We supply a large pool-equipment manufacturer, which sells under its own label and reopens our contract every year.
It wants a cordless tracked robot that cleans private pools unattended, and we need a design for it.

1. Volume is 30,000 a year. We are plastics moulders with an assembly line. Our moulds have side slides but no rotating cores, and assembly is by hand, without shimming or matching.
2. It cleans the floor, walls and waterline of pools of up to 150 m², in water 0.5 to 5 m deep. The water is chlorinated, at 5 to 35 °C, and the robot also lies in the sun.
3. It runs 90 minutes on a charge and is sealed to IP68 at 5 m.
4. The customer's charger gives 26 V and 2.5 A through a 5.5 x 2.1 mm barrel plug. It must bring the battery to 90 % within 3 hours.
5. It catches particles of 0.3 mm and larger, and holds at least 2 litres, or 1 kg of wet dirt. Dirt must not fall out when it is lifted.
6. It measures at most 530 x 440 x 320 mm and weighs at most 10 kg dry.
7. It is lifted out still full of water, by one hand or by a pool pole's hook 30 mm thick. Allow for 190 N.
8. The owner empties it without tools. With a screwdriver he can change the battery and clear the pump, without opening the sealed electronics.
9. A 12 mm test finger must not reach the pump's moving parts.
10. It senses a wall ahead before touching it. It is switched on at the machine with wet hands, and its state can be seen and heard.
11. The customer may ask us to change suppliers at each review, so bought parts keep to common sizes that several makers offer.

The designer's answer:

**What the pool asks of the robot**

1. **Load cases.** There are four: holding on to a wall, 0.5 bar on every sealed room at 5 m, a 190 N lift at the handle, and 90 minutes of pumping. A brush 200 mm wide at 11 m/min sweeps 11 × 0.2 × 90 = 198 m² in one charge. That leaves about a third over the 150 m² for walls, turns and overlap.

**Holding on to a wall**

2. **One propeller filters and presses.** Water enters through a slot in the floor and leaves upward through the top, so the jet pushes the robot on to whatever it drives on. With 300 L/min through 22.5 cm² between the grille's bars, the force is 1000 × 0.005² / 0.00225 = 11 N. A centrifugal pump with a side outlet would filter as well but press nothing, and would need a second thruster. The pump's axis divides the force about 60 to 40 between front and rear axles.

3. **Foam floats trim the weight.** Three closed-cell floats bring the weight in water to an estimated 4 N. The tracks then need a friction coefficient of 4 / 11 = 0.36. A kilogram of sand adds about 6 N and raises that to 0.9, which I do not count on. A full robot therefore stays on the floor, which falls short of the brief. More thrust would cost running time. So the control cleans walls and waterline first, while the basket is empty, which leaves less time for the floor. The main board still needs a tilt sensor to tell it wall from floor.

4. **Tracks carry it over bends.** The belly is 12 mm above the floor and the axles are 347 mm apart. On wheels alone it would ground on a convex bend of about 8 degrees. Rails on the side covers back the track's runs there. The tracks are TPU, 44 mm wide, and are tensioned by their own 1.3 % stretch, so there is no tensioner to set. Different track speeds steer it.

**Three motors in one dry box**

5. **An idler moves the drive motors back.** A pinion meshing directly with the wheel's 90-tooth ring would lie 90 mm behind the wheel's axis, in the battery's place. A 34-tooth idler puts it 138 mm behind, under the pump motor. All three motors and the main board then share one box and one gasket. Separate pods would each need a gasket and a sealed lead.

6. **The drives.** Each gear motor gives 1.3 N·m at 70 rpm. Through 30:90 teeth, less losses, the wheel gets 3.5 N·m at 23 rpm, or 47 N in the track. Two tracks give 93 N, against 83 N of weight in air. Under water grip is the limit, and the rest is reserve for brushes and grit. At the 2 A current limit the wheel gets 6 N·m and the teeth carry 6 / 0.0675 = 89 N. The wheel's teeth overlap the idler's by 6.5 mm, so at module 1.5 that is about 25 MPa in acetal. Acetal runs in water, where nylon gears would swell and jam.

7. **The pump.** 300 L/min at 8 kPa is 40 W of water power. At an assumed 62 % efficiency the shaft needs 0.22 N·m at 2,800 rpm, and the motor is rated at 0.26. A pressure seal with a wiper seal above it keeps out water and grit.

8. **The box against 0.5 bar.** Its long 3 mm PC-ABS walls and its floor are hooped by ribs every 21 mm. One pitch carries 1.05 N/mm over 87 mm, so M = 1.05 × 87² / 8 = 990 N·mm. With about 46 mm³ of section at mid-height that is 22 MPa. The ribs stand out 5 mm there, but only 2.5 mm under the floor and 3.5 mm on the battery case. Those two have to be worked out before release. The cover is glass-filled polypropylene, with a 2 mm tower wall that passes the pump motor's heat to the water.

**Dirt in, dirt out**

9. **A basket that lifts out upward.** The intake is 20 x 124 mm, so water enters at about 2 m/s. A silicone flap closes the basket's inlet when the pump stops. Four sheets of 250 µm mesh behind 335 cm² of windows slow the water to 0.15 m/s. A bag under the floor would have to be emptied with the robot turned over. Two hand latches free the see-through lid. The basket's hood has two thumb catches.

10. **Brushes in halves.** Each half follows its own track, so the brushes do not fight a turn. The front halves are geared up three times: their tips move at 21 m/min over a floor passing at 11, so they scrub. The rear halves ride on the small wheels at 13 m/min and mostly roll. That saves two gear pairs and gives weaker scrubbing at the rear. Outside the brushes a strip of about 98 mm on each side is not brushed in one pass.

**Hand, charger and eyes**

11. **Handle and panel.** A hollow loop over the nose leaves about 44 mm under its bar. The panel carries one silicone button, a lit bow and the charge socket under a flap. A sounder is not in the model yet. An ultrasonic sensor looks forward from the nose.

12. **Battery.** Eighteen cells give 21.6 V × 7.8 Ah = 168 Wh, in a welded case of their own. Four screws under the floor release it, and a sealed M12 plug parts its lead. The leads of panel and sonar have such plugs too, and no lead crosses a moving joint.

**How the pieces are made**

- Chassis, body, deck, side covers and grille: moulded ASA, for sun and chlorine. Walls are mostly 2.5 to 3 mm and drafted. Side slides form the body's latch seats and the chassis's bush seats.
- Wheels, gears and latch levers: moulded acetal.
- Lid, panel and light guide: moulded polycarbonate. Basket: ABS moulded over its meshes.
- Propeller: glass-filled nylon, with blades that do not overlap, so the mould opens straight.
- Tracks: moulded TPU, parted between two rows of cogs.
- Gasket, intake seal, button and port flap: pressed silicone. Intake and drain flaps, meshes: die-cut.
- Axles and brush rods: turned 316 stainless bar. Brush cores: sawn PVC hexagon tube.
- Bought: motors, cells, sonar, 8 mm shaft seals, O-rings, M12 connectors, glands and screws.

**Order of assembly**

1. Fit seals, pump motor and board to the box cover, and gear motors to the box. Close it, test it with air and fit the propeller.
2. Weld the battery case. Build up panel and deck, then join deck, sonar and nose float to the body.
3. Press axles and bushes into the chassis. Fit drain flap, intake seal, box and battery.
4. Hold the shell above the chassis, plug in the leads, lower it and screw it down.
5. Fit brushes, gears, wheels and tracks, then side covers and inlays.
6. Drop in the basket, put on the lid, and hook and screw on the latches.

**Check against the brief**

1. Tooling: met. Straight-opening moulds with slides, and no shims. Volume: not shown. The 24 brush rings of each robot alone make 720,000 a year, so mould cavities, cycle times and assembly hours must be worked out.
2. Floor of 150 m²: 198 m² swept by calculation if no time goes to the walls, and only 150 m² after (198 − 150) / 2.2 = 22 minutes on them, with nothing over for turns and overlap. The walls of a square pool of that size take 4 × 12.2 × 1.5 / 2.2 = 33 minutes at a depth of 1.5 m, and 111 at 5 m, which is more than a charge. So the control turns to the floor after 22 minutes, and the largest pools need further charges. The buyer must be asked whether that will do; if not, brushes and battery must grow. Real coverage to be tested. Walls and waterline: to be tested with a light load, missed with a full basket. That stays open, and calls for more foam and thrust, with a battery to match. Depth of 0.5 m: met, with about 0.27 m of water over the outlet. Depth of 5 m, chlorine, heat and sun: to be tested.
3. Running time: to be tested. 168 Wh over 90 minutes allows 112 W. The pump takes 93 W, which leaves 19 W for both drives. At their full 32 W it would run about 81 minutes. After 22 minutes on the walls at 125 W, 122 Wh remain for 68 minutes, or 108 W. On the floor the control then slows the pump to suit the charge that is left, here by about 7 %, to 108 − 32 = 76 W, which costs an eighth of its thrust. To count the charge it needs a shunt, which the main board lacks so far. IP68: to be tested.
4. Charging: 0.9 × 168 / 65 = 2.3 hours before losses, to be tested.
5. Particles: to be tested. The mesh has 250 µm openings, but the intake seal, the hood's rim and the flaps of vent and drain must be as tight. Volume: met, about 2.5 litres with the hood. Holding dirt when lifted: to be tested.
6. Size: met, 476 x 396 x 287 mm. Mass: met by estimate, 8.5 kg.
7. Hook and hand: met, 44 mm for a hook of 30 mm. The 190 N lift: to be tested.
8. Emptying and service: met. Two grille screws and one propeller screw clear the pump, and four release the battery.
9. Test finger: met. The widest gap between grille bars is 11 mm, and bars round the duct, with gaps of about 10 mm, guard it from inside.
10. Sensing and visible signals: to be tested. Audible signals: missed until the panel board gets its sounder. There is no separate emergency stop; the button, the fuse and the stall cut-off stop it.
11. Common sizes: met for cells, seals, connectors and screws. The motors and the sonar must be ordered to our ratings and mounting sizes. That misses the target: they must give way to catalogue types that several makers offer in one mounting size, and box, cover and nose may have to change to suit.

To the buyer: the model that follows does not yet have the catalogue motors and sonar, the sounder, the tilt sensor or the shunt. Motors and sonar hold up its release, because moulds depend on their sizes. So do the ribs of the box's floor and the battery case, until they are worked out.

design.py (build123d, millimetres) builds the pieces and their assembly, and ends with product, the parts list, where each made piece names the folder of its shop programs. Its other words: bodies: what moves as one, the first standing still; joins: how the copies of a body hold; joints: a tree, each at 0 in the pose drawn; after: joints that move first; holds_by: the pair that keeps a setting, or hand, or load; loose: taken away before the rest moves; stops: copies that meet at the end of a range; couples: gears, screws, belts and cables; rolls: how it runs on the floor; cables: drawn only; order: each copy with the way it comes from, and how far; show: about six seconds of the product at work; comes_out: pulls right out; along: threaded on before the wire is fixed; limbs: a latch, tab or flap that bends as part of its piece; yearly: how many are made in a year; spec: the ratings, loads, sizes and flows of such a product; drives: what moves each axis; tools: tool points with their payload. Part 1 of 3:

FILE: design.py
import functools
import math

from build123d import *


# ---- Running gear. x points forward, y to the left. ----
FRONT_X, FRONT_Z = 158, 81  # axis of the large wheels; z is also the radius over the lugs
REAR_X, REAR_Z = -189, 47  # axis of the small wheels and the rear brush
TRACK_IN, TRACK_OUT = 139, 183
LUG_HIGH, BAND, COG_HIGH = 3.6, 4.5, 3.5  # in the middle of the band, track and both wheels have one pitch of 15.2
TRACK_STRETCH = 3.5  # each end of the track is moulded this much short of its wheel; stretched on by 1.3 %, it pulls with 52 N
GUIDE_Y, GUIDE_THICK, GUIDE_PLAY, COG_LONG = 167, 3, 0.5, 12.5  # the wheels' guide disc, which runs between the two rows of cogs
COG, NOTCH, NOTCH_DEEP = (6.6, 4.2), (7.4, 4.8), 3.7  # wide at the band and at the far end
LUGS, LARGE_COGS, SMALL_COGS = 70, 31, 17
SIDE = 137  # outer face of body and chassis
COVER_OUT = 198
FENDER = 8  # fenders and side covers stand this far inside the lugs
INLAY_INSET = 33
WHEELBASE, TRACK_BASE = (math.hypot(FRONT_X - REAR_X - short, FRONT_Z - REAR_Z) for short in (0, 2 * TRACK_STRETCH))
RAKE, TRACK_RAKE = (math.degrees(math.asin((FRONT_Z - REAR_Z) / base)) for base in (WHEELBASE, TRACK_BASE))

# ---- Skin ----
WALL = 3
GAP = 0.2  # play in seams
# The flanks: control polygons (x, y, z) from the bottom up, from the tail round the left side to the nose.
HULL = [
    [(-227, 0, 25), (-226, 0, 50), (-222, 0, 72), (-213, 0, 94), (-209, 0, 107), (-204, 0, 120), (-198, 0, 135), (-191, 0, 156), (-184, 0, 174), (-176, 0, 196), (-162, 0, 235)],
    [(-227, 62, 25), (-226, 63, 50), (-220, 61, 72), (-211, 60, 94), (-207, 58, 107), (-201, 56, 119), (-196, 54, 135), (-187, 49, 156), (-181, 45, 174), (-172, 41, 196), (-156, 34, 235)],
    [(-229, 107, 25), (-228, 107, 51), (-223, 106, 71), (-204, 106, 98), (-198, 101, 109), (-191, 96, 121), (-183, 89, 137), (-174, 79, 157), (-167, 74, 174), (-159, 68, 196), (-143, 58, 235)],
    [(-229, 129, 25), (-228, 130, 51), (-223, 130, 70), (-198, 126, 88), (-184, 121, 104), (-173, 114, 119), (-163, 105, 137), (-152, 92, 158), (-147, 89, 175), (-139, 85, 196), (-125, 75, 235)],
    [(-240, 162, 25), (-239, 161, 50), (-233, 156, 71), (-193, 144, 83), (-168, 130, 97), (-153, 119, 114), (-139, 110, 135), (-127, 102, 160), (-123, 98, 176), (-118, 93, 197), (-110, 86, 235)],
    [(-155, 176, 25), (-117, 170, 55), (-87, 152, 87), (-72, 137, 107), (-69, 131, 118), (-69, 125, 132), (-70, 118, 147), (-71, 111, 164), (-72, 109, 179), (-73, 106, 199), (-74, 101, 235)],
    [(-37, 181, 25), (-28, 172, 66), (-25, 151, 97), (-27, 138, 116), (-28, 132, 125), (-29, 125, 138), (-29, 119, 152), (-29, 115, 167), (-29, 112, 183), (-29, 110, 201), (-29, 106, 235)],
    [(47, 180, 25), (48, 171, 78), (48, 151, 113), (49, 138, 130), (50, 132, 139), (50, 126, 151), (50, 122, 164), (50, 119, 176), (50, 117, 190), (50, 116, 205), (50, 112, 235)],
    [(140, 180, 25), (128, 170, 83), (114, 152, 127), (111, 138, 146), (112, 131, 154), (113, 123, 166), (114, 117, 179), (114, 113, 193), (115, 111, 203), (115, 109, 213), (116, 108, 235)],
    [(243, 164, 25), (245, 164, 84), (226, 157, 125), (179, 143, 155), (158, 133, 161), (150, 122, 171), (147, 113, 184), (144, 108, 197), (142, 103, 207), (140, 100, 215), (137, 97, 235)],
    [(233, 131, 25), (231, 132, 84), (226, 132, 114), (207, 129, 136), (192, 122, 152), (178, 113, 168), (165, 107, 183), (156, 105, 197), (154, 102, 205), (151, 99, 215), (147, 94, 235)],
    [(233, 105, 25), (231, 106, 84), (226, 103, 116), (215, 100, 137), (206, 99, 154), (195, 97, 168), (181, 97, 183), (171, 96, 197), (168, 94, 205), (164, 91, 215), (158, 88, 235)],
    [(233, 85, 25), (231, 85, 84), (228, 82, 116), (217, 80, 136), (211, 81, 151), (206, 81, 167), (194, 83, 182), (187, 83, 196), (182, 82, 204), (178, 80, 214), (170, 76, 235)],
    [(233, 59, 25), (231, 59, 84), (229, 58, 116), (218, 55, 135), (215, 54, 149), (212, 54, 165), (205, 56, 181), (200, 54, 194), (195, 53, 203), (189, 51, 212), (181, 48, 235)],
    [(233, 28, 25), (231, 28, 84), (229, 28, 116), (220, 27, 135), (216, 27, 149), (212, 27, 165), (207, 27, 181), (204, 27, 195), (200, 27, 203), (194, 26, 212), (186, 25, 235)],
    [(233, 0, 25), (231, 0, 84), (229, 0, 116), (219, 0, 135), (216, 0, 149), (212, 0, 165), (207, 0, 181), (203, 0, 195), (199, 0, 203), (193, 0, 212), (185, 0, 235)],
]
# The scoop round the sonar, as planes: a point (x, y, z), and how far x grows with y and z. Its back, brow, temple and cheek; its floor and side.
SCOOP_BACK = [((189, 0, 168), 0, -0.02), ((189, 0, 192), -0.05, -1.1), ((189, 32, 190), -0.5, -1.1), ((189, 56, 168), -0.7, -0.2)]
SCOOP_FLOOR = [((189, 0, 149), 0, -2), ((178, 103, 179), 0.7, -1.57)]
SCOOP_BLEND, RIDGE_BLEND = 9, 5
# The seam under lid and deck (x, z), and the split between body and chassis behind the tracks.
SEAM = [(-260, 153), (-190, 156), (-124, 160), (-27, 168), (48, 177), (110, 191), (145, 199), (165, 204), (190, 206), (260, 206)]
SPLIT = [(-260, 42), (-214, 42), (-210, 62), (196, 112), (202, 76), (260, 76)]
# The crown over lid and deck: x, height on the centre line, height 100 to the side.
CROWN = [(-195, 199, 184), (-168, 210, 197), (-142, 217, 204), (-100, 225, 208), (-60, 230, 210), (-25, 232, 211), (20, 233, 209),
         (70, 233, 202), (110, 231, 183), (137, 227, 162), (155, 220, 150), (170, 208, 136), (184, 188, 116)]
CROWN_POWER = 2.6
LID_EDGE, LID_LEAN = (-27, 168), 5  # the plane in which the lid meets the deck
LID_FRONT = -22.1  # a flat on that edge, where the gate is cut off
# The handle from its root to the middle of the bar: outer edge x, y, z, inner edge x, y, z, top, lean of the outer face, fall of the top.
HANDLE = [(-45, 113, 166, -45, 93, 166, 207, 5, 0), (-15, 116, 169, -15, 95, 169, 211, 5, 0), (20, 117, 173, 20, 94, 173, 215, 4, 1),
          (55, 118, 178, 54, 92, 178, 222, 5, 3), (88, 116, 186, 85, 89, 182, 229, 5, 5), (119, 113, 191, 110, 86, 187, 238, 5, 7),
          (147, 106, 201, 131, 82, 210, 248, 5, 8), (167, 98, 224, 149, 76, 237, 260, 5, 8), (190, 85, 242, 166, 66, 253, 272, 5, 8),
          (206, 64, 252, 179, 51, 261, 281, 5, 10), (211, 34, 256, 183, 28, 264, 285, 5, 12), (212, 0, 257, 184, 0, 265, 286, 5, 12)]
LINER_DEEP = 7.5
ARCH_HALF, REAR_ARCH_Z, FRONT_ARCH_Z = 103, 95, 114
LID_WALL, HOOD_DEPTH, BAY_RIM = 2.6, 9.5, 6
RECESS = 1.5  # seats of panel, grille, sonar window and latch plates

# ---- Screws for plastics: clearance hole, pilot hole, boss ----
BIG_HOLE, BIG_PILOT, BIG_BOSS = 3.8, 2.8, 7
SMALL_HOLE, SMALL_PILOT, SMALL_BOSS = 3.2, 2.3, 6
SEAT = 2.5  # plastic under a head

# ---- Drive train ----
MODULE, BACKLASH = 1.5, 0.25
PINION_TEETH, IDLER_TEETH, RING_TEETH = 30, 34, 90
INNER_RING_TEETH, BRUSH_TEETH = 81, 27
GEAR_IN, GEAR_OUT = 143, 151
WEB_IN, WEB = 152.5, 2.5
RIM_OUT = 182
PINION_Z, BRUSH_DROP = 56, 57  # the front brush lies BRUSH_DROP degrees below the large wheel's axis
AXLE_D, AXLE_NOSE, AXLE_END, AXLE_CHAMFER, AXLE_TAPER = 12, 10, 185, 0.5, 0.55
HUB_PLAY, HUB_LAND = 0.2, 5
M4, M5, TAP_DEEP, DRILL_DEEP = (4, 0.7, 3.3), (5, 0.8, 4.2), 12, 14.5  # thread, pitch and tap drill
JOURNAL, BUSH_D, BUSH_IN, BUSH_FLANGE, BUSH_OUT = 16, 21, 134, 140, 141.5
BUSH_KEY = (3, 1)  # wide and high
SHAFT_D, SHAFT_FLATS = 8, 6
HEX_DRIVE, HEX_BORE, HEX_CORE = 13, 13.2, 19
ROD_END, ROD_CHAMFER, END_FLOAT = 145.7, 0.3, 0.8  # the float lies between each brush hub and its bush
STUB_END = 170  # the side cover's stub, on which the small wheel's outer end runs
RINGS, RING_PITCH, BRUSH_START = 6, 16.3, 2
BRUSH_R, BRUSH_RIM, FINS = 48.6, 25, 12  # each fin is bent 1.6 mm by the floor as it passes
BRUSH_END = BRUSH_START + RINGS * RING_PITCH


def centres(a, b):
    return MODULE * (a + b) / 2


def polar(x, z, distance, degrees):
    return x + distance * math.cos(math.radians(degrees)), z + distance * math.sin(math.radians(degrees))


IDLER = polar(FRONT_X, FRONT_Z, centres(RING_TEETH, IDLER_TEETH), RAKE + 180)
PINION_WAY = 180 + math.degrees(math.asin((IDLER[1] - PINION_Z) / centres(IDLER_TEETH, PINION_TEETH)))
PINION = polar(*IDLER, centres(IDLER_TEETH, PINION_TEETH), PINION_WAY)
FRONT_BRUSH = polar(FRONT_X, FRONT_Z, centres(INNER_RING_TEETH, -BRUSH_TEETH), -BRUSH_DROP)
REAR = (REAR_X, REAR_Z)
AXLES = [(FRONT_X, FRONT_Z), IDLER]

# ---- Side covers ----
COVER_IN, COVER_WALL, INLAY_THICK = 184, 2.5, 2
COVER_CROWN = [(0, 0), (0.3, 2.6), (2, 6.7), (7, 10.5), (15, 13), (23, 14)]  # inset from the rim, height
RAIL_X, RAIL_END, RAIL_INSET, RAIL_THICK, RAIL_RAMP = (45, 275), 157, 12.6, 1.8, (14, 4)  # slide rails behind the track's runs
COVER_POSTS, POST_END = (62, 168), 163  # along the line of the axles
STUB_RIB_WAYS, STUB_RIB_LONG, STUB_RIB_THICK = (39, 141), 55, 1.6  # ribs that hold the small wheel's stub square against the track's pull
INLAY_PEGS = [(30, 0), (120, 0), (212, 0), (300, 26), (300, -26), (380, 0)]

# ---- Chassis ----
FLOOR = 12
FLOOR_TOP = FLOOR + WALL
SUNK_Z, SUNK_D = FLOOR + 3.5, 7.8  # where the screws' heads bear in the floor and the battery's hatch, and their wells
BODY_SCREWS, COLUMN_IN = (-110, -42, 82), 120  # all clear of wheels and gears
INTAKE_X, INTAKE_HALF, RISER = (-84, -64), 62, 2.4
STEP_X, STEP_HALF, STEP_Z = (-135.6, -55), 71.5, 17.5  # a step in the floor: the drain flap lies under it, and the intake seal on it
FLAP_LONG, FLAP_WIDE, FLAP_THICK, FLAP_EDGE, FLAP_CORNER = 140, 40, 1, 6, 3
FLAP_HOLE, FLAP_CLAMPED, STRIP_THICK = 5.2, 0.8, 2
FLAP_SCREWS = (-52, 0, 52)
FLAP_X, DRAIN_X, DRAIN_SLOTS = -94, -101, 6  # the screws of the intake flap and of the drain flap
DRAIN_SLOT = (22, 17)

# ---- Filter ----
BASKET_X, BASKET_HALF, BASKET_Z, BASKET_DRAFT, BASKET_WALL = (-133, -39), 79, 27, 3, 2.2  # at its floor
CHIMNEY_Z = 46
WINDOW_ROWS, MESH_THICK, MESH_CORNER = ((50, 92), (99, 147)), 0.3, 2
END_MESH, SIDE_MESH = (145, 105), (81, 105)
HOOD_WALL, TROUGH_X, TROUGH_Z, SPINE_HALF = 2.2, (-117, -48), 189, 6
WING_X, WING_HALF, WING_Z = (-108, -64), 27, (210.8, 216.8)  # the hood's grip; z of its underside at each end
# The hood's two thumb catches bend 1.1 % and open with 9 N
CATCH_X, CATCH_Y, CATCH_Z, CATCH_WIDE, CATCH_THICK = -72, 90.3, (164, 188.3, 199), 20, 2.2  # its outer face; its root, barb and tip
CATCH_BARB, CATCH_ROOM, CATCH_OPEN = 1.5, 2.5, 5
HOOD_STOPS = [(-35.5, -33.3, 89, 96, 173), (-173.4, -171.2, 8, 16, 162)]  # x, x, y, y, top
VENT_X, VENT_RING, VENT_HOLES, VENT_D, VENT_LIFT, LID_HOLE_X = -141, 10.5, 8, 2.5, 1.5, -160
HOLD_DOWN_X = (-95, -65)  # the lid's rib over the basket
GRIP_X, GRIP_BOW, GRIP_HALF, GRIP_TOP, GRIP_LEAN = -111, 22, 64, 245, 32
LID_RIBS, FLANK_RIB_X = (-9, 0, 9), -80  # inside its tail, and inside each flank

# ---- Motor box ----
BOX_X, BOX_HALF, BOX_Z, BOX_TOP, BOX_CORNER = (-18, 60), 112, 26, 116, 12
BOX_FLANGE, FLANGE_THICK, SCREW_LINE = 12, 4, 7.8
BOX_MID = sum(BOX_X) / 2
BOX_SCREWS = [(x, y) for x in (BOX_X[0] - SCREW_LINE, BOX_X[1] + SCREW_LINE) for y in range(-105, 106, 42)] + [(BOX_MID + x, s * (BOX_HALF + SCREW_LINE)) for x in (-22, 22) for s in (1, -1)]
BOX_FEET = [(x, y) for x in (-4, 46) for y in (-60, 60)]
BOX_RIBS, BOX_RIB_THICK, BOX_RIB_OUT, BOX_RIB_UNDER = range(-84, 85, 21), 3.5, 5, 2.5  # hoops round its long walls and floor, against the water's pressure
GROOVE, GROOVE_DEEP, CORD = (-1.4, 2.2), 2.3, (2.2, 3)
MOTOR_D, MOTOR_LONG, GEARBOX_LONG, MOTOR_FACE, MOTOR_PCD, SHAFT_END = 42, 92, 48, 107.5, 35, 132.5
MOTOR_PAD, PAD_OUT, MOTOR_LAND, SADDLE_Y, PINION_START = 47, 111.5, 7, 30, 120  # the pad in the box's end wall that a gear motor is screwed to
M4_HOLE, SCREW_RING_SEAT = 4.3, (6.3, 0.8)  # with the seat of an O-ring 4 x 1 under the head
SEAL_D, SEAL_THICK, SPIGOT = 22, 6, 2.5  # rotary shaft seal 8 x 22 x 6; each motor's spigot has a transition fit in its seal's bore, and the screws draw it home
PUMP_X, PUMP_D, PUMP_EARS, TOWER_TOP, TOWER_WALL = 19.5, 50, 36, 170, 2
PUMP_SEAL_Z, WIPER_D, WIPER_THICK = TOWER_TOP - 1, 16, 5  # a seal 8 x 16 x 5 over the pump's keeps grit from it; grease fills the room between them
WIPER_Z = PUMP_SEAL_Z + SEAL_THICK + 1
IMPELLER_Z, PUMP_SHAFT_END, IMPELLER_R, IMPELLER_PITCH, BLADE_SPAN = 188, 203, 30.5, 56, 96
BOARD_SIZE, BOARD_Z, BOARD_THICK, BOARD_HOLES = (58, 184), 84, 2, (24, 86)
GLAND = (2, -57)  # the battery's lead
WASHER_THICK, WASHER_SQUEEZED, LOCK_NUT = 1.5, 1.2, 3  # the glands' sealing washers, and the flat nuts of glands, sockets and valve
SOCKET_THREAD, SOCKET_HIGH, PLUG_THREAD, PLUG_ARM = 16, 13, 12, (28, 33)  # M12 connectors; the arm's length and height
WELD_RIDGE = (0.9, 0.5)  # energy directors: wide and high

# ---- Battery: 18 cells of 18 x 65 in two rows ----
PACK = (40, 172, 74)
BATTERY_X, BATTERY_TOP, HATCH_HALF, HATCH_SCREWS = 91, 102, (31, 111), (16, 101)
DOME_HALF, DOME_TOP, VALVE_Y = (15, 28), 110, -13
CASE_RIBS, CASE_RIB_HIGH = range(-70, 71, 20), 3.5
PAD_SIZE, PAD_THICK, PAD_SQUEEZED, PAD_CORNER = (34, 160), 3, 2, 6
SOCKETS = {"Battery": (BATTERY_X, 10, DOME_TOP, 245), "Panel": (BOX_MID, 60, BOX_TOP + WALL, -130), "Sonar": (BOX_MID, 92, BOX_TOP + WALL, 200)}  # x, y, z, the lead's heading

# ---- Floats. Under water the robot weighs 4 N, and 3 N with the air that stays in handle and hood; this acts midway between the axles. ----
FLOAT_X, FLOAT_Y, FLOAT_Z = (76, 150), (26, 104), 114
BRIDGE_X, BRIDGE_HALF, BRIDGE_TOP = (120, 190), 90, 148
SIDE_FLOAT_X, SIDE_FLOAT_Y, SIDE_FLOAT_INSET = (48, 181), (151, 191), 24

# ---- Deck ----
DECK_SCREWS = [(x, s * y, z) for x, y, z in ((5, 80, 196), (88, 74, 198), (132, 50, 201)) for s in (1, -1)]
SPRUE = (146, 0, 207)  # on the body, under the deck
ROOF_VENT, AIR_NOTCH = (158, 20), 6  # holes in the body's roof, and notches in deck, grille and liner, let the air out as the robot sinks
LINER_STATIONS = (21, 29)
OUTLET_D, GRILLE_D, GRILLE_EARS, GRILLE_FOOT, BAR_PITCH = 62, 74, 42, 222, 14
DUCT_D, DUCT_Z, DUCT_EAR_Z, GUARD_Z, GUARD_OUT, GUARD_BARS = 64, (185, GRILLE_FOOT - 0.6), 202, 170, 5.5, 18
DUCT_SCREWS = [polar(PUMP_X, 0, 44, a) for a in (52, -52, 128, -128)]
PANEL = [(61, -52, 10), (132, -42, 22), (137, 0, 120), (132, 42, 22), (61, 52, 10)]
PANEL_PROUD, PANEL_SCREW = 0.8, (74, 42)
POD_X, POD_HALF, POD_Z, POD_WALL, POD_FLOOR = (63, 129), 33, 199, 2, 3
BUTTON_X, BUTTON_D, BUTTON_Z = 103, 33, 228
MEMBRANE_D, MEMBRANE_THICK, MEMBRANE_CLAMPED, BUTTON_HOLE, STEM_D = 26, 1.5, 1.2, 10, 5
PORT_X, PORT_Z = 75, 226
TETHER = (PORT_X - 4, 13)
LIGHT_PIPES, PIPE_D, PIPE_RING_SEAT = [(123, 24), (123, -24)], 3, (5.5, 225.6, 1.5)  # each is sealed by an O-ring: its seat's bore and floor, and its cord
PANEL_BOARD_X, PANEL_BOARD_Z, PANEL_BOARD_SCREW = (84, 126), 212.6, (90, 23)
SONAR_Z, SONAR_SIZE, SONAR_D, SONAR_BACK, SONAR_SCREWS = 170, (100, 35), 18, 174, 20

# ---- Latches, in a frame that lies along the flank: x along it, y outward ----
LATCH_AT, LATCH_YAW = (-97, 117), 8
PLATE_SIZE, PLATE_Z = (70, 44), 135.5
LATCH_SCREW, LATCH_SCREW_Z, LATCH_SEAT = 28, 138, 2
PIVOT, LEVER_WIDE, POCKET_BACK = (-2, 127), 31, -7.5
LIP_OUT, LIP_TOP, LIP_BEAD, LATCH_OPEN = -4, 167, 0.9, 95


# ---- Shapes that several pieces are cut from. They are plain solids, which the builders add or subtract. ----
def slope(degrees):
    return math.tan(math.radians(degrees))


def block(x0, x1, y0, y1, z0, z1):
    return Solid.make_box(abs(x1 - x0), abs(y1 - y0), abs(z1 - z0), Plane((min(x0, x1), min(y0, y1), min(z0, z1))))


def cone(start, way, length, d, draft=0.0):
    """A pin of diameter d at its start, which narrows by the draft along its way."""
    at, end = Plane(start, z_dir=way), d / 2 - length * slope(draft)
    return Solid.make_cone(d / 2, end, length, at) if draft else Solid.make_cylinder(d / 2, length, at)


def outline(points, radius=0):
    """A flat face through corners (u, v), or (u, v, radius)."""
    face = Face(Wire.make_polygon([p[:2] for p in points]))
    for p in points:
        if r := p[2] if len(p) > 2 else radius:
            face = face.fillet_2d(r, [face.vertices().sort_by_distance((*p[:2], 0))[0]])
    return face


def along_x(face, x0, x1):
    return Solid.extrude(Plane.YZ.offset(x0) * face, (x1 - x0, 0, 0))


def along_y(face, y0, y1):
    return Solid.extrude(Plane.XZ.offset(-y0) * face, (0, y1 - y0, 0))


def along_z(face, z0, z1):
    return Solid.extrude(Plane.XY.offset(z0) * face, (0, 0, z1 - z0))


def slab(half, z, draft):
    """All between two side faces that are 2 x half apart at height z and close in upward by the draft."""
    low, high = half + (z + 20) * slope(draft), half - (320 - z) * slope(draft)
    return along_x(outline([(-low, -20), (low, -20), (high, 320), (-high, 320)]), -300, 300)


def halved(points, closed=False):
    """The control polygon of the same cubic spline with twice as many points."""
    n, out = len(points), []
    for k, p in enumerate(points):
        inner = closed or 0 < k < n - 1
        out.append((points[k - 1] + p * 6 + points[(k + 1) % n]) / 8 if inner else p)
        if closed or k < n - 1:
            out.append((p + points[(k + 1) % n]) / 2)
    return out


def between(rows, steps):
    """Rows of sizes with further rows between them, on smooth curves."""
    padded = [[2 * a - b for a, b in zip(rows[0], rows[1])], *rows, [2 * a - b for a, b in zip(rows[-1], rows[-2])]]
    blend = lambda a, b, c, d, t: b + t * (c - a + t * (2 * a - 5 * b + 4 * c - d + t * (3 * (b - c) + d - a))) / 2
    return [[blend(*v, i / steps) for v in zip(*padded[k:k + 4])] for k in range(len(rows) - 1) for i in range(steps)] + [list(rows[-1])]


def spline(points):
    """A cubic spline with these control points."""
    spans = len(points) - 3
    return Edge.make_bspline(points, [0, 0, 0, *range(spans + 1), spans, spans, spans], 3)


def lesser(a, b, blend):
    """The lesser of two sizes, rounded off where they are within blend of each other."""
    return min(a, b) - max(blend - abs(a - b), 0) ** 2 / (4 * blend)


def scooped(p):
    """A point of the flanks, set back into the scoop."""
    back, floor = ([x + dy * (abs(p.Y) - y) + dz * (p.Z - z) for (x, y, z), dy, dz in planes] for planes in (SCOOP_BACK, SCOOP_FLOOR))
    back = functools.reduce(lambda a, b: lesser(a, b, SCOOP_BLEND), back)
    front = -lesser(-back, lesser(-floor[0], -floor[1], SCOOP_BLEND), SCOOP_BLEND)
    return Vector(lesser(p.X, front, max(RIDGE_BLEND, (p.Z - 165) / 2)), p.Y, p.Z)  # the ridge softens toward the handle


@functools.cache
def flanks(depth=0.0):
    """The solid inside the flanks of body and lid, depth under their surface."""
    columns = [[Vector(p) for p in c] for c in HULL]
    columns += [[Vector(p.X, -p.Y, p.Z) for p in c] for c in columns[-2:0:-1]]
    rings = [halved(ring, True) for ring in zip(*(halved(halved(c)) for c in columns))]
    rings = [[*ring[:15], *map(scooped, halved(ring, True)[30:91]), *ring[46:]] for ring in rings]  # finer round the nose
    wires, last, n = [], len(rings) - 1, len(rings[0])
    for j, ring in enumerate(rings):
        points = []
        for k, p in enumerate(ring):
            inward = (ring[(k + 2) % n] - ring[k - 2]).cross(rings[min(j + 1, last)][k] - rings[max(j - 1, 0)][k]).normalized()
            bay = min(max(min(p.Z - 110, 70 - p.X) / 30, 0), 1)  # only round the filter bay is more than a wall taken off
            points.append(p + (inward if 0 < j < last else Vector(inward.X, inward.Y, 0)) * (depth - max(depth - WALL - 0.5, 0) * (1 - bay)))
        start = (points[-1] + points[0] * 4 + points[1]) / 6
        wires.append(Wire([spline([start, (points[0] * 2 + points[1]) / 3, *points[1:], (points[0] * 2 + points[-1]) / 3, start])]))
    return Solid.make_loft(wires)


@functools.cache
def crown(depth=0.0):
    """The solid under the top of lid and deck, depth under its surface."""
    rows, wires = between(CROWN, 3), []
    height = lambda row, y: row[1] - (row[1] - row[2]) * (abs(y) / 100) ** CROWN_POWER
    for k, row in enumerate(rows):
        before, after, points = rows[max(k - 1, 0)], rows[min(k + 1, len(rows) - 1)], []
        for y in range(-120, 121, 15):
            steep = math.hypot(1, (height(after, y) - height(before, y)) / (after[0] - before[0]), height(row, y + 0.5) - height(row, y - 0.5))
            points.append(Vector(row[0], y, height(row, y) - depth * min(steep, 2)))
        base = [points[-1], Vector(row[0], 120, 0), Vector(row[0], -120, 0), points[0]]
        wires.append(Wire([Edge.make_spline(points, parameters=list(range(len(points)))), *Wire.make_polygon(base, close=False).edges()]))
    return Solid.make_loft(wires)


@functools.cache
def under_seam(lift=0.0):
    line = Edge.make_spline([(x, z + lift) for x, z in SEAM])
    rest = Wire.make_polygon([line @ 1, (SEAM[-1][0], -40), (SEAM[0][0], -40), line @ 0], close=False)
    return along_y(Face(Wire([line, *rest.edges()])), -230, 230)


def under_split(lift=0.0):
    return along_y(outline([*((x, z + lift) for x, z in SPLIT), (SPLIT[-1][0], -40), (SPLIT[0][0], -40)]), -230, 230)


def stations(first=0):
    """Cuts through the handle from its left root to its right: a point maker (across from the outer edge, z), width and heights."""
    rows = HANDLE + [(r[0], -r[1], r[2], r[3], -r[4], *r[5:]) for r in HANDLE[-2::-1]]
    rows = between(rows, 3)
    for xo, yo, z_out, xi, yi, z_in, top, lean, fall in rows[first:len(rows) - first]:
        across = Vector(xi - xo, yi - yo, 0)
        yield (lambda s, z, o=Vector(xo, yo, 0), u=across.normalized(): o + u * s + Vector(0, 0, z)), across.length, z_out, z_in, top, lean, fall


@functools.cache
def handle_wall(depth=0.0):
    """The handle as a ridge that stands on a level below the seam, depth under its surface."""
    wires = []
    for at, wide, z_out, z_in, top, lean, fall in stations():
        outer = lambda z: Vector(lean * (z - z_out) / (top - z_out) if z > z_out else (z - z_out) * slope(4), z)
        inner = lambda z: Vector(wide - (z - z_in) * slope(5), z)
        crest, shoulder, foot = outer(top + 1), inner(top - 2 - fall), 150
        section = [outer(foot), outer(z_out - 8), outer(z_out), outer((z_out + top) / 2), outer(top - 7), crest, crest + Vector(7, 0), (crest + shoulder * 3) / 4 + Vector(0, 1.5),
                   shoulder, inner((shoulder.Y + z_in) / 2 - 2), inner(z_in - 10), inner(foot)]
        points = []
        for k, p in enumerate(section):
            along = ((p - section[k - 1]).normalized() + (section[k + 1] - p).normalized()).normalized() if 0 < k < len(section) - 1 else Vector(0, 1 if k == 0 else -1)
            points.append(at(p.X + depth * along.Y * 1.04, p.Y - depth * along.X * 1.04))
        wires.append(Wire([spline(points), Edge.make_line(points[-1], points[0])]))
    return Solid.make_loft(wires)


@functools.cache
def under_handle(lift=0.0, margin=1.5):
    """The room under the handle's legs and bar."""
    wires = []
    for at, wide, z_out, z_in, *_ in stations(13):
        rise, spread = (z_in - z_out) / wide * margin, margin + 9
        wires.append(Wire.make_polygon([at(-margin, z_out - rise + lift), at(wide + margin, z_in + rise + lift), at(wide + spread, 160), at(-spread, 160)]))
    return Solid.make_loft(wires)


@functools.cache
def liner_trough(depth=0.0, over=0.0):
    """The rounded underside of the handle, depth inside its surface, open by over above its rim."""
    wires = []
    for at, wide, z_out, z_in, *_ in stations(14):
        rim = lambda s, down: at(s, z_out + (z_in - z_out) * s / wide - GAP - down)
        low, a, b = LINER_DEEP - depth * 1.4, depth, wide - depth
        points = [rim(a, -over), rim(a + 0.3, low / 2), rim(a + 2, low), rim(wide / 2, low), rim(b - 2, low), rim(b - 0.3, low / 2), rim(b, -over)]
        wires.append(Wire([spline(points), Edge.make_line(points[-1], points[0])]))
    return Solid.make_loft(wires)


def deck_plan(inset=0.0):
    """The plan inside the handle's ridge."""
    middle = [at(wide / 2 + inset, 0) for at, wide, *_ in stations()][::3]
    return along_z(outline([(p.X, p.Y) for p in middle]), 140, 300)


def wedge(inset, rake=True, base=WHEELBASE):
    """The side view of the running gear, inset from the lugs' tips; without rake, about the line between the axles."""
    a, b, turn = REAR_Z - inset, FRONT_Z - inset, math.asin((FRONT_Z - REAR_Z) / base)
    s, c = math.sin(turn), math.cos(turn)
    p = [(-a * s, a * c), (base - b * s, b * c), (base - b * s, -b * c), (-a * s, -a * c)]
    face = Face(Wire([Edge.make_line(p[0], p[1]), Edge.make_three_point_arc(p[1], (base + b, 0), p[2]),
                      Edge.make_line(p[2], p[3]), Edge.make_three_point_arc(p[3], (-a, 0), p[0])]))
    return Pos(REAR_X, REAR_Z) * Rot(0, 0, RAKE) * face if rake else face


def arches():
    ends = ((-260, -150, REAR_ARCH_Z), (190, 260, FRONT_ARCH_Z))
    return [along_x(outline([(-ARCH_HALF - 2, 0), (ARCH_HALF + 2, 0), (ARCH_HALF, z, 6), (-ARCH_HALF, z, 6)]), a, b) for a, b, z in ends]


def rounded(x0, x1, y0, y1, r, grow=0.0):
    return outline([(x0 - grow, y0 - grow), (x1 + grow, y0 - grow), (x1 + grow, y1 + grow), (x0 - grow, y1 + grow)], max(r + grow, 0.3) if r else 0)


def layers(*faces):
    """A solid through flat faces (face, z), ruled from one to the next."""
    return Solid.make_loft([Pos(0, 0, z) * f.outer_wire() for f, z in faces], True)


def tub(x0, x1, y0, y1, r, z0, z1, draft=1.0, grow=0.0):
    """A block with round corners that has its size at z0 and narrows by the draft toward z1."""
    return layers((rounded(x0, x1, y0, y1, r, grow), z0), (rounded(x0, x1, y0, y1, r, grow - abs(z1 - z0) * slope(draft)), z1))


def post(x, y, z0, z1, d, draft=0.0):
    """An upright pin or hole of diameter d at z0, which narrows by the draft toward z1."""
    return cone((x, y, z0), (0, 0, z1 - z0), abs(z1 - z0), d, draft)


def stud(x, z, y0, y1, d, draft=0.0):
    """The same across the robot."""
    return cone((x, y0, z), (0, y1 - y0, 0), abs(y1 - y0), d, draft)


def turned(points):
    """A ring about z with the section (r, z)."""
    return Solid.revolve(Plane.XZ * outline(points), 360, Axis.Z)


def weld_ridge(plan, z):
    """An energy director on the level z, along the rim of plan(0). It is drawn as moulded; ultrasound melts it into the piece above."""
    wide, high = WELD_RIDGE
    side = lambda s: layers((plan(s * wide / 2), z), (plan(s * 0.1), z + high))
    return side(1).cut(side(-1))


def hexagon(across_flats):
    return outline([polar(0, 0, across_flats / math.sqrt(3), 60 * k) for k in range(6)])


def flatted(grow=0.0):
    """The section of a motor shaft, with its two flats toward +x and -x."""
    r, x = SHAFT_D / 2 + grow, SHAFT_FLATS / 2 + grow
    y = math.sqrt(r * r - x * x)
    return Face(Wire([Edge.make_three_point_arc((x, y), (0, r), (-x, y)), Edge.make_line((-x, y), (-x, -y)),
                      Edge.make_three_point_arc((-x, -y), (0, -r), (x, -y)), Edge.make_line((x, -y), (x, y))]))


def shaft_socket(mouth, floor):
    """A drafted socket for such a shaft."""
    return layers((flatted(0.03 + (floor - mouth) * slope(0.55)), mouth), (flatted(0.03), floor))


def both(shapes):
    """Shapes of the left side with their mirror images."""
    return [s for shape in shapes for s in (shape, shape.mirror(Plane.XZ))]


def around(count, shape, start=0.0):
    return [Rot(0, 0, start + 360 * k / count) * shape for k in range(count)]


def gear(teeth, tip=1.0, root=1.25, thin=BACKLASH / 2):
    """Involute teeth of 20 degrees, with a tooth on +x."""
    pitch = MODULE * teeth / 2
    base, top, foot = pitch * math.cos(math.radians(20)), pitch + tip * MODULE, pitch - root * MODULE
    involute = lambda r: math.tan(a := math.acos(min(base / r, 1))) - a
    half = lambda r: math.degrees((math.pi * MODULE / 2 - thin) / (2 * pitch) + involute(pitch) - involute(r))
    edges = []
    for k in range(teeth):
        at = lambda r, side, k=k: polar(0, 0, r, 360 * k / teeth + side * half(r))
        edges += [Edge.make_three_point_arc(at(foot, -1), at(pitch, -1), at(top, -1)), Edge.make_line(at(top, -1), at(top, 1)),
                  Edge.make_three_point_arc(at(top, 1), at(pitch, 1), at(foot, 1)), Edge.make_line(at(foot, 1), at(foot, -1, k + 1))]
    return Face(Wire(edges))


def notched(radius, count, mouth, floor, deep):
    """A circle with notches for the track's cogs, one of them on +x."""
    edges, step = [], 360 / count
    a, b = (math.degrees(w / 2 / radius) for w in (mouth, floor))
    for k in range(count):
        at = lambda r, angle: polar(0, 0, r, k * step + angle)
        edges += [*Wire.make_polygon([at(radius, -a), at(radius - deep, -b), at(radius - deep, b), at(radius, a)], close=False).edges(),
                  Edge.make_three_point_arc(at(radius, a), at(radius, step / 2), at(radius, step - a))]
    return Face(Wire(edges))


def wheel_rim(radius, count, start, web):
    """The corrugated rim of a track wheel. Outside it is drafted away from the guide disc, which bars its notches; inside, away from the level web."""
    lean = lambda z, level: abs(z - level) * slope(0.6)
    ring = lambda z, shift, grow: (notched(radius + shift, count, NOTCH[0] + grow, NOTCH[1] + grow, NOTCH_DEEP), z)
    outside = layers(*(ring(z, -lean(z, GUIDE_Y), 2 * lean(z, GUIDE_Y)) for z in (start, GUIDE_Y, RIM_OUT)))
    inside = layers(*(ring(z, lean(z, web) - 2.6, 3.8 - 2 * lean(z, web)) for z in sorted({start, web, RIM_OUT})))
    a, b = GUIDE_Y - GUIDE_THICK / 2, GUIDE_Y + GUIDE_THICK / 2
    guide = turned([(0, a), (radius - 0.9, a), (radius - 0.1, a + 0.8), (radius - 0.1, b - 0.8), (radius - 0.9, b), (0, b)])
    return outside.fuse(guide).cut(inside)


def crown_z(x, y):
    rows = between(CROWN, 8)
    row = min(rows, key=lambda r: abs(r[0] - x))
    return row[1] - (row[1] - row[2]) * (abs(y) / 100) ** CROWN_POWER


def split_z(x):
    (x0, z0), (x1, z1) = SPLIT[2:4]
    return z0 + (z1 - z0) * (x - x0) / (x1 - x0)


def behind_deck(shift=0.0):
    """All on the lid's side of the plane between lid and deck."""
    edge = lambda z: (LID_EDGE[0] + shift + (z - LID_EDGE[1]) * slope(LID_LEAN), z)
    return along_y(outline([(-300, 0), edge(0), edge(320), (-300, 320)]), -230, 230)


def top_skin(plan, outer, inner):
    """The layer of the crown between two depths, inside a plan."""
    return (crown(outer) & along_z(plan, 190, 250)).cut(crown(inner))


def outward(side, at, turn=0.0):
    """A frame on an axis across the robot: z points out on that side (1 left, -1 right), x is turned up from forward."""
    return Plane((at[0], 0, at[1]), (math.cos(math.radians(turn)), 0, math.sin(math.radians(turn))), (0, side, 0)).location


def driven(point, way):
    """The frame of a screw whose head bears at point and whose tip points that way."""
    return Plane(point, z_dir=-Vector(way)).location


def latch_frame(side):
    return Pos(LATCH_AT[0], side * LATCH_AT[1]) * Rot(0, 0, side * LATCH_YAW)


# ---- Chassis ----
def tunnels(grow=0.0):
    """The rooms in which the brushes turn."""
    rear = [(-260, 0), (-138 + grow, 0), (-139 + grow, REAR_ARCH_Z + 2 + grow, 48 + grow), (-260, REAR_ARCH_Z + 2 + grow)]
    front = [(260, 0), (126 - grow, 0), (128 - grow, 75 + grow * 0.55, 30 + grow), (165 - grow * 0.4, 100 + grow * 0.9, 40 + grow),
             (222, FRONT_ARCH_Z + 3 + grow), (260, FRONT_ARCH_Z + 3 + grow)]
    return [along_y(outline(p), -120, 120) & slab(ARCH_HALF + grow, 100, 0.9) for p in (rear, front)]


def chassis_room(depth):
    return along_y(wedge(FENDER + depth), -150, 150) & slab(SIDE - depth, 60, -0.55) & block(-300, 300, -200, 200, FLOOR + depth, 200)


def body_screw(x):
    """Where a screw bears on the body's left wall."""
    z = split_z(x) + 7
    return x, SIDE + (100 - z) * slope(0.6), z


def chassis_side_cuts():
    """What the left side core forms: the columns' hollows round their bosses, the bush seats with their keyways, and the holes for the brush hubs."""
    cuts = []
    for x, y, z in map(body_screw, BODY_SCREWS):
        hollow = Plane.XZ * tub(x - 6.3, x + 6.3, FLOOR_TOP + 2, z + 6, 2, -SIDE - 3, -COLUMN_IN - WALL, 1)
        cuts += [hollow.cut(stud(x, z, COLUMN_IN, y - WALL - 0.05, BIG_BOSS + 0.3, 0.6)), stud(x, z, SIDE, COLUMN_IN + SEAT, BIG_PILOT + 0.1, 0.5)]
    wide, high = BUSH_KEY
    for x, z in (REAR, FRONT_BRUSH, PINION):
        keyway = Plane.XZ * tub(x, x + BUSH_D / 2 + high, z - wide / 2, z + wide / 2, 0, -BUSH_FLANGE, 2 - BUSH_IN, 0.55, 0.25)
        cuts.append(stud(x, z, BUSH_FLANGE, BUSH_IN - 2, BUSH_D, 0.55).fuse(keyway))
    return cuts + [stud(*at, BUSH_IN, ARCH_HALF - 2, JOURNAL + 2.4, 0.55) for at in (REAR, FRONT_BRUSH)]


def intake_outline(grow=0.0):
    return rounded(*INTAKE_X, -INTAKE_HALF, INTAKE_HALF, 5, grow)


def intake():
    return tub(*INTAKE_X, -INTAKE_HALF, INTAKE_HALF, 5, FLOOR - 1, BASKET_Z + 9)


def hatch_outline(grow=0.0):
    return rounded(BATTERY_X - HATCH_HALF[0], BATTERY_X + HATCH_HALF[0], -HATCH_HALF[1], HATCH_HALF[1], 7, grow)


def floor_recesses(grow=0.0):
    """What is sunk into the floor from below, so that no flap, hatch or screw head stands under it."""
    start = FLOOR + min(grow, 1)
    return [tub(*STEP_X, -STEP_HALF, STEP_HALF, 3, start, STEP_Z + grow, 1, grow),
            layers((hatch_outline(0.4 + grow), start), (hatch_outline(0.3 + grow), FLOOR_TOP + grow)),
            *(post(x, y, start, SUNK_Z + SEAT + grow, SUNK_D + 6 + 2 * grow, 1) for x, y in hatch_screws()),
            *(post(x, y, start, SUNK_Z + min(grow, SEAT), SUNK_D + 2 * grow, 1) for x, y in BOX_FEET)]


def hatch_screws():
    return [(BATTERY_X + a * HATCH_SCREWS[0], b * HATCH_SCREWS[1]) for a in (1, -1) for b in (1, -1)]


def cover_posts():
    return [polar(*REAR, distance, RAKE) for distance in COVER_POSTS]

def make_chassis():
    """The tub that carries brushes, axles, motor box, battery and basket. Its underside is."""
    outside = along_y(wedge(FENDER), -SIDE, SIDE) & block(-300, 300, -200, 200, FLOOR, 200) & under_split()
    with BuildPart() as chassis:
        add(outside)
        add(chassis_room(WALL), mode=Mode.SUBTRACT)
        # Tunnels over the brushes, which reach up to the body
        inside_body = flanks(WALL + 0.3).cut(under_split(-1))
        low = chassis_room(1) & under_split()
        for tunnel in tunnels(WALL):
            add([tunnel & low, tunnel & inside_body])
        add(tunnels(), mode=Mode.SUBTRACT)
        # Columns for the body's screws, bush seats, axle sockets and posts for the side covers
        for x, y, z in map(body_screw, BODY_SCREWS):
            column = tub(x - 9.5, x + 9.5, COLUMN_IN - 0.6, SIDE + 8, 4, FLOOR + 1, z + 8.5, 0.55)
            add(both([column & slab(SIDE - WALL - 0.05, 100, 0.6), column & slab(SIDE - 1, 100, 0) & under_split()]))
        add(both(stud(*at, SIDE - 1, BUSH_FLANGE, BUSH_D + 5, 1) for at in (REAR, FRONT_BRUSH, PINION)))
        add(both(stud(*at, SIDE - 1, WEB_IN - 0.3, AXLE_D + 6.5, 1) for at in AXLES))
        add(both(stud(*at, SIDE - 1, POST_END, BIG_BOSS + 1.5, 0.6) for at in cover_posts()))
        add(both([*chassis_side_cuts(), *(stud(*at, WEB_IN, SIDE, AXLE_D - 0.07, AXLE_TAPER) for at in AXLES),
                  *(stud(*at, POST_END, SIDE, BIG_PILOT + 0.15, 0.55) for at in cover_posts())]), mode=Mode.SUBTRACT)
        # Webs behind the front axles, rails under the basket, stiffening ribs and bosses
        add(both([tub(FRONT_X - 1.6, FRONT_X + 1.6, ARCH_HALF + 2, SIDE - 1, 0, FLOOR + 1, FRONT_Z + 13, 0.55)]))
        add(floor_recesses(WALL - 0.2))
        add(both([tub(BASKET_X[0] + 3, BASKET_X[1] - 3, STEP_HALF + 1.5, STEP_HALF + 3.7, 0, FLOOR + 1, BASKET_Z)]))
        add([tub(x - 1.1, x + 1.1, -118, 118, 0, FLOOR + 1, BOX_Z - 3) for x in (-28, BOX_MID)])
        add([post(DRAIN_X, y, STEP_Z + 1, BASKET_Z - 0.5, SMALL_BOSS + 0.3, 1) for y in FLAP_SCREWS])
        add([post(x, y, SUNK_Z + SEAT + 1, SUNK_Z + 16, BIG_BOSS + 0.4, 1) for x, y in hatch_screws()])
        add([post(x, y, SUNK_Z + 1, SUNK_Z + SEAT + 2.5, BIG_BOSS + 5) for x, y in BOX_FEET])
        add(floor_recesses(), mode=Mode.SUBTRACT)
        # The intake's riser, the drain slots and the way in for the battery
        add(layers((intake_outline(RISER - 0.1), FLOOR), (intake_outline(RISER), STEP_Z + 1), (intake_outline(RISER - 0.3), BASKET_Z + 8)))
        add(intake(), mode=Mode.SUBTRACT)
        with BuildSketch(Plane.XY.offset(FLOOR_TOP - 0.5)):
            with Locations((DRAIN_X - FLAP_WIDE / 2, 0)), GridLocations(0, 22, 1, DRAIN_SLOTS):
                RectangleRounded(*DRAIN_SLOT, 3)
            with Locations((BATTERY_X, 0)):
                RectangleRounded(2 * HATCH_HALF[0] - 4, PACK[1] + 11, 3)
            with Locations(*BOX_FEET):
                Circle(BIG_HOLE / 2)
        extrude(amount=2 * WALL + 1, mode=Mode.SUBTRACT)
        add([post(x, y, SUNK_Z + SEAT, SUNK_Z + SEAT + 3, BIG_BOSS + 0.5) for x, y in BOX_FEET], mode=Mode.SUBTRACT)
        add(chassis_pilots(), mode=Mode.SUBTRACT)
    return chassis.part


def chassis_pilots():
    return [*(post(DRAIN_X, y, STEP_Z, BASKET_Z - 2, SMALL_PILOT + 0.05, 0.55) for y in FLAP_SCREWS),
            *(post(x, y, SUNK_Z + SEAT, SUNK_Z + 14, BIG_PILOT + 0.1, 0.55) for x, y in hatch_screws())]


def make_intake_seal():
    """Stretched round the riser. Its lip leans inward, so that the pump's pull presses it on the basket's floor; free, it stands 0.7 higher than that."""
    seat, top = STEP_Z + WALL - 0.2, BASKET_Z + 0.7
    section = [(RISER - 0.2, seat), (9, seat), (9, seat + 3), (5.4, top), (4.6, top - 0.4), (7.6, seat + 2.8), (7.6, seat + 2), (RISER - 0.2, seat + 2)]
    with BuildPart() as seal:
        with BuildSketch(Plane.XZ):
            add(outline([(INTAKE_X[1] + grow, z) for grow, z in section]))
        sweep(path=intake_outline().outer_wire())
    return seal.part


# ---- Body ----
def plate_room(grow=0.0):
    """The left latch plate's outline, drawn through the flank."""
    (x, y), (wide, high) = LATCH_AT, PLATE_SIZE
    return along_y(rounded(x - wide / 2, x + wide / 2, PLATE_Z - high / 2, PLATE_Z + high / 2, 6, grow), y - 25, y + 35)


def sonar_outline(grow=0.0, size=SONAR_SIZE):
    return rounded(-size[0] / 2, size[0] / 2, SONAR_Z - size[1] / 2, SONAR_Z + size[1] / 2, size[1] / 2 - 0.5, grow)


def latch_screws():
    """Where the left latch plate's screws bear. They lie square to the robot, as the body's side core does."""
    return [(latch_frame(1) * Pos(x, LATCH_SEAT, LATCH_SCREW_Z)).position for x in (-LATCH_SCREW, LATCH_SCREW)]


def latch_cuts():
    """The seat, the window and the pilot holes for the left latch plate."""
    x, y = LATCH_AT
    seat = (Pos(0, 0, GAP) * plate_room(0.35)).cut(flanks(RECESS))  # with room to swing the plate in
    window = Plane.XZ * tub(x - LEVER_WIDE / 2 - 4.2, x + LEVER_WIDE / 2 + 4.4, PIVOT[1] - 7.4, PLATE_Z + 19, 1, 16 - y, -y - 30, -0.6)
    return [seat, window, *(stud(p.X, p.Z, p.Y + 1, p.Y - 10.3, SMALL_PILOT + 0.1, 0.55) for p in latch_screws())]


def sonar_cuts(depth=RECESS):
    return [along_x(sonar_outline(GAP), 170, 290).cut(flanks(depth)), along_x(sonar_outline(size=(56, 25)), 180, 290)]


def roof_opening():
    return along_z(rounded(-60, 122, -64, 64, 12), 150, 210)


def body_inside(depth):
    return flanks(depth) & slab(SIDE - depth, 100, 0.6) & under_seam(-depth)


def tower_bores():
    return [post(x, y, z - SEAT, 160, BIG_BOSS + 0.6, -1) for x, y, z in DECK_SCREWS] + [post(*SPRUE[:2], SPRUE[2] - WALL, 180, BIG_BOSS - 2, -2)]


def make_body():
    with BuildPart() as body:
        add(flanks() & slab(SIDE, 100, 0.6) & under_seam())
        add(body_inside(WALL), mode=Mode.SUBTRACT)
        # Tabs on the rim of the filter bay, which locate the lid
        spots = [block(-200, -150, -14, 14, 140, 180), *both([block(-200, -150, 36, 58, 140, 180), block(-150, -126, 60, 120, 140, 180), block(-66, -36, 60, 130, 140, 180)])]
        ring = (flanks(LID_WALL + 0.4) & under_seam(4.5)).cut(under_seam(-1))
        add([ring & spot for spot in spots])
        add((flanks(BAY_RIM) & behind_deck(1)).cut(under_seam(-8)), mode=Mode.SUBTRACT)
        add([roof_opening(), *both([post(*ROOF_VENT, 196, 210, AIR_NOTCH)])], mode=Mode.SUBTRACT)
        # Towers for the deck's screws and the sprue, and pads for the latches' screws
        add([post(x, y, z, 160, BIG_BOSS + 5, -1).cut(under_seam(-1)) for x, y, z in DECK_SCREWS])
        add(post(*SPRUE, SPRUE[2] - 15, BIG_BOSS + 3, -2))
        add([*tower_bores(), *(post(x, y, z + 1, z - 4, BIG_HOLE) for x, y, z in DECK_SCREWS)], mode=Mode.SUBTRACT)
        pads = [tub(p.X - SMALL_BOSS / 2, p.X + SMALL_BOSS / 2, p.Y - 11.3, p.Y + 10, 0, p.Z - 3, 159, -0.55) for p in latch_screws()]
        add(both(pad & flanks(WALL - 0.7) for pad in pads))
        add([under_split(), *arches()], mode=Mode.SUBTRACT)
        for cut in (*both(latch_cuts()), *sonar_cuts()):
            add(cut, mode=Mode.SUBTRACT)
        add(both(body_screw_holes()), mode=Mode.SUBTRACT)
    return body.part


def body_screw_holes():
    return [stud(x, z, SIDE - 5, 240, BIG_HOLE) for x, y, z in map(body_screw, BODY_SCREWS)]


# ---- Deck and handle ----
def liner_screws():
    """Where the liner's towers meet the deck's bosses."""
    cuts = list(stations())
    spots = [(at(wide / 2, 0), (z_out + z_in) / 2, top) for at, wide, z_out, z_in, top, *_ in (cuts[k] for k in LINER_STATIONS)]
    return [(round(p.X), s * round(p.Y), round(max(z + 3, top - 28))) for p, z, top in spots for s in (1, -1)]


def panel_outline(grow=0.0):
    face = outline(PANEL)
    return Face(face.outer_wire().offset_2d(grow)) if grow else face


def pod_outline(grow=0.0):
    return rounded(*POD_X, -POD_HALF, POD_HALF, 12, grow)


def grille_outline(grow=0.0):
    with BuildSketch() as plan:
        with Locations((PUMP_X, 0)):
            Circle(GRILLE_D / 2 + grow)
            SlotCenterToCenter(2 * GRILLE_EARS, 12 + 2 * grow, rotation=90)
            for angle in (134, -134):
                with PolarLocations(GRILLE_D / 2, 1, angle):
                    SlotCenterToCenter(7, 4.4 + 2 * grow)
    return plan.face()


def deck_wells():
    """The blind holes in the deck's top, for the screws of grille and panel."""
    x, y = PANEL_SCREW
    return both([post(PUMP_X, GRILLE_EARS, 240, GRILLE_FOOT + 2, 11.2, 0.55), post(PUMP_X, GRILLE_EARS, GRILLE_FOOT + 3, GRILLE_FOOT - 7, SMALL_PILOT + 0.05, 0.55),
                 post(x, y, 230, 218, SMALL_PILOT + 0.05, 0.55)])


def deck_arch():
    return along_x(outline([(-82, 140), (82, 140), (79, 200, 16), (0, 222, 160), (-79, 200, 16)]), -45, -10)


def deck_notch():
    """Here the air from under the lid passes to the grille."""
    return tub(-45, -10, -AIR_NOTCH, AIR_NOTCH, 0, 215, 235, 2) & crown(WALL + 0.3)


def deck_room(depth):
    """The hollow under the deck, in its two parts."""
    ahead = behind_deck(depth)
    return [handle_wall(depth).cut(ahead), (crown(depth) & deck_plan(0.5)).cut(ahead)]


def make_deck():
    with BuildPart() as deck:
        add([handle_wall(), crown() & deck_plan()])
        add([under_seam(), behind_deck()], mode=Mode.SUBTRACT)
        add(under_handle(), mode=Mode.SUBTRACT)
        for room in deck_room(WALL):
            add(room, mode=Mode.SUBTRACT)
        add(deck_arch() & crown(WALL + 3), mode=Mode.SUBTRACT)
        add(deck_notch(), mode=Mode.SUBTRACT)
        # Bosses for body, duct, grille, panel and liner
        bosses = [*(post(x, y, z, 240, BIG_BOSS, -0.55) for x, y, z in DECK_SCREWS), *(post(x, y, DUCT_EAR_Z + SEAT, 240, SMALL_BOSS, -0.55) for x, y in DUCT_SCREWS),
                  *both([post(PUMP_X, GRILLE_EARS, GRILLE_FOOT - 0.5, 240, 15, -1), post(PUMP_X, GRILLE_EARS, GRILLE_FOOT - 9, GRILLE_FOOT, SMALL_BOSS, -0.55),
                         post(*PANEL_SCREW, 216, 240, SMALL_BOSS, -0.55)])]
        add([boss & crown(WALL - 1) for boss in bosses])
        add([post(x, y, z, 300, SMALL_BOSS, -0.55) & handle_wall(WALL - 1) for x, y, z in liner_screws()])
        add([*(post(x, y, z, crown_z(x, y) - 4, BIG_PILOT + 0.1, 0.55) for x, y, z in DECK_SCREWS),
             *(post(x, y, DUCT_EAR_Z + SEAT, crown_z(x, y) - 3.5, SMALL_PILOT + 0.1, 0.55) for x, y in DUCT_SCREWS),
             *(post(x, y, z, z + 9, SMALL_PILOT + 0.1, 0.55) for x, y, z in liner_screws())], mode=Mode.SUBTRACT)
        # Seats and openings for grille and panel
        for plan in (grille_outline(GAP), panel_outline(GAP)):
            add(along_z(plan, 200, 245).cut(crown(RECESS)), mode=Mode.SUBTRACT)
        add([post(PUMP_X, 0, 215, 240, OUTLET_D + 4.6), along_z(pod_outline(0.6), 210, 240), *deck_wells()], mode=Mode.SUBTRACT)
    return deck.part


def liner_bores():
    return [post(x, y, z - 2, 190, SMALL_BOSS + 0.2, -0.7) for x, y, z in liner_screws()]


def liner_notch():
    """In the liner's rim, at its highest point."""
    x, y, z = HANDLE[-1][3:6]
    return tub(x - 3, x + 5, -AIR_NOTCH, AIR_NOTCH, 0, z - 3.4, z + 3, -3)


def make_handle_liner():
    with BuildPart() as liner:
        add(liner_trough())
        add(liner_trough(2.4, 1), mode=Mode.SUBTRACT)
        for x, y, z in liner_screws():
            tower = post(x, y, z, z - 45, SMALL_BOSS + 4, -0.7)
            add(tower & above_liner(1.2))
        add([under_seam(GAP), liner_notch(), *liner_bores(), *(post(x, y, z + 1, z - 3, SMALL_HOLE) for x, y, z in liner_screws())], mode=Mode.SUBTRACT)
    return liner.part


@functools.cache
def above_liner(depth):
    return liner_trough(depth, 30)


# ---- Lid and filter ----
def grip_sheet(ahead, behind):
    """The leaning, bowed sheet that the lid's grip is cut from, between two distances from its middle."""
    bow = lambda shift: [(GRIP_X + shift - GRIP_BOW, -GRIP_HALF), (GRIP_X + shift, 0), (GRIP_X + shift - GRIP_BOW, GRIP_HALF)]
    a, b = bow(ahead), bow(-behind)
    face = Face(Wire([Edge.make_three_point_arc(*a), Edge.make_line(a[2], b[2]), Edge.make_three_point_arc(*b[::-1]), Edge.make_line(b[0], a[0])]))
    return Solid.extrude(Pos(0, 0, 200) * face, (-90 * slope(GRIP_LEAN), 0, 90))


def lid_hole():
    return post(LID_HOLE_X, 0, 205, 220, VENT_D)


def lid_ribs():
    """Three inside the tail, over the body's tab there, and one inside each flank."""
    flank = tub(FLANK_RIB_X - 0.9, FLANK_RIB_X + 0.9, 100, 112, 0, 205, 169, 0.55) & flanks(1)
    return [*(tub(-190, -179.5, y - 0.8, y + 0.8, 0, 178, 162, 0.55) & flanks(1) for y in LID_RIBS), *both([flank & crown(1)])]


def make_lid():
    with BuildPart() as lid:
        add(flanks() & crown())
        # Lips for the latches, each between two cheeks, with a bead that the lever snaps over
        lip = outline([(-16, 155), (LIP_OUT + 0.4, 155), (LIP_OUT, LIP_TOP - 0.3), (LIP_OUT - 1.2, LIP_TOP + LIP_BEAD), (LIP_OUT - 2.7, LIP_TOP), (-16, LIP_TOP)])
        cheek = along_x(outline([(-17, 155), (LIP_OUT + 0.6, 155), (LIP_OUT + 0.2, LIP_TOP + 1), (-13, LIP_TOP + 11), (-17, LIP_TOP + 11)]), -30, 30)
        half = LEVER_WIDE / 2 + 1.2
        add(both(latch_frame(1) * shape for shape in (along_x(lip, -half - 1, half + 1), *(cheek & tub(x, x + 2, -30, 10, 0, 155, 180, 0.6) for x in (half, -half - 2)))))
        add(flanks(LID_WALL) & crown(LID_WALL), mode=Mode.SUBTRACT)
        add(under_seam(), mode=Mode.SUBTRACT)
        add(behind_deck(-0.4) & block(-300, LID_FRONT, -200, 200, 0, 300), mode=Mode.INTERSECT)
        add(lid_ribs())
        # The sunk field on top, the bow grip and the air hole
        field = outline([(-10, -64), (-10, 64), (-88, 56, 34), (-97, 0, 140), (-88, -56, 34)])
        add(along_z(field, 205, 240).cut(crown(0.5)), mode=Mode.SUBTRACT)
        front_view = outline([(-GRIP_HALF + 0.5, 203), (GRIP_HALF - 0.5, 203), (46, GRIP_TOP + 1, 9), (0, GRIP_TOP - 2, 300), (-46, GRIP_TOP + 1, 9)])
        add((grip_sheet(1.8, 1.8) & along_x(front_view, -200, -90)).cut(crown(1.2)))
        add(lid_hole(), mode=Mode.SUBTRACT)
        # A rib that holds the basket down on the intake seal
        add((tub(*HOLD_DOWN_X, -0.85, 0.85, 0, 232, 210, 0.6) & crown(1)).cut(crown(HOOD_DEPTH - 0.5)))
    return lid.part


def vent_holes():
    return [post(VENT_X, 0, 198, 214, 3), *(post(*polar(VENT_X, 0, VENT_RING, 360 * (k + 0.5) / VENT_HOLES), 198, 214, VENT_D) for k in range(VENT_HOLES))]


def make_vent_flap():
    """An umbrella under the hood's vent, held by a barbed stem. It hangs open to let the air out as the robot sinks, and the pump's flow shuts it."""
    top, under = crown_z(VENT_X, 0) - HOOD_DEPTH + 0.3, HOOD_DEPTH + HOOD_WALL
    disc = lambda r: Pos(VENT_X, 0) * Face(Wire.make_circle(r))
    with BuildPart() as flap:
        add([top_skin(disc(VENT_RING + 3.5), under + VENT_LIFT, under + VENT_LIFT + 1.2), top_skin(disc(2.6), under, under + VENT_LIFT + 0.6)])
        add([post(VENT_X, 0, 198, top, 3.1).cut(crown(under + 0.5)), post(VENT_X, 0, top, top + 1.4, 4.2, 35)])
    return flap.part


def hood_trough(grow=0.0):
    """The left one of the two finger troughs beside the hood's spine. It is open to the side."""
    (x0, x1), z = TROUGH_X, TROUGH_Z
    section = lambda g: outline([(x0 + 1 - g, z - g, 5 + g), (x1 - 1 + g, z - g, 5 + g), (x1 + 2 + g, 260), (x0 - 2 - g, 260)])
    return (Plane.XZ * layers((section(grow), 0), (section(grow + 140 * slope(0.6)), -140))).cut(slab(SPINE_HALF - grow, WING_Z[1], 2))


def wing_room(lift=0.0):
    """The left wing of the hood's grip, from its underside upward."""
    (x0, x1), (z0, z1) = WING_X, WING_Z
    plan = outline([(x0, 0), (x1, 0), (x1 - 2, WING_HALF, 7), (x0 + 2, WING_HALF, 7)])
    underside = lambda rise: outline([(x0, z0 + rise), (x1, z1 + rise), (x1, 270), (x0, 270)])
    return along_z(plan, 200, 265) & Plane.XZ * layers((underside(lift), 0), (underside(lift + 40 * slope(0.6)), -40))
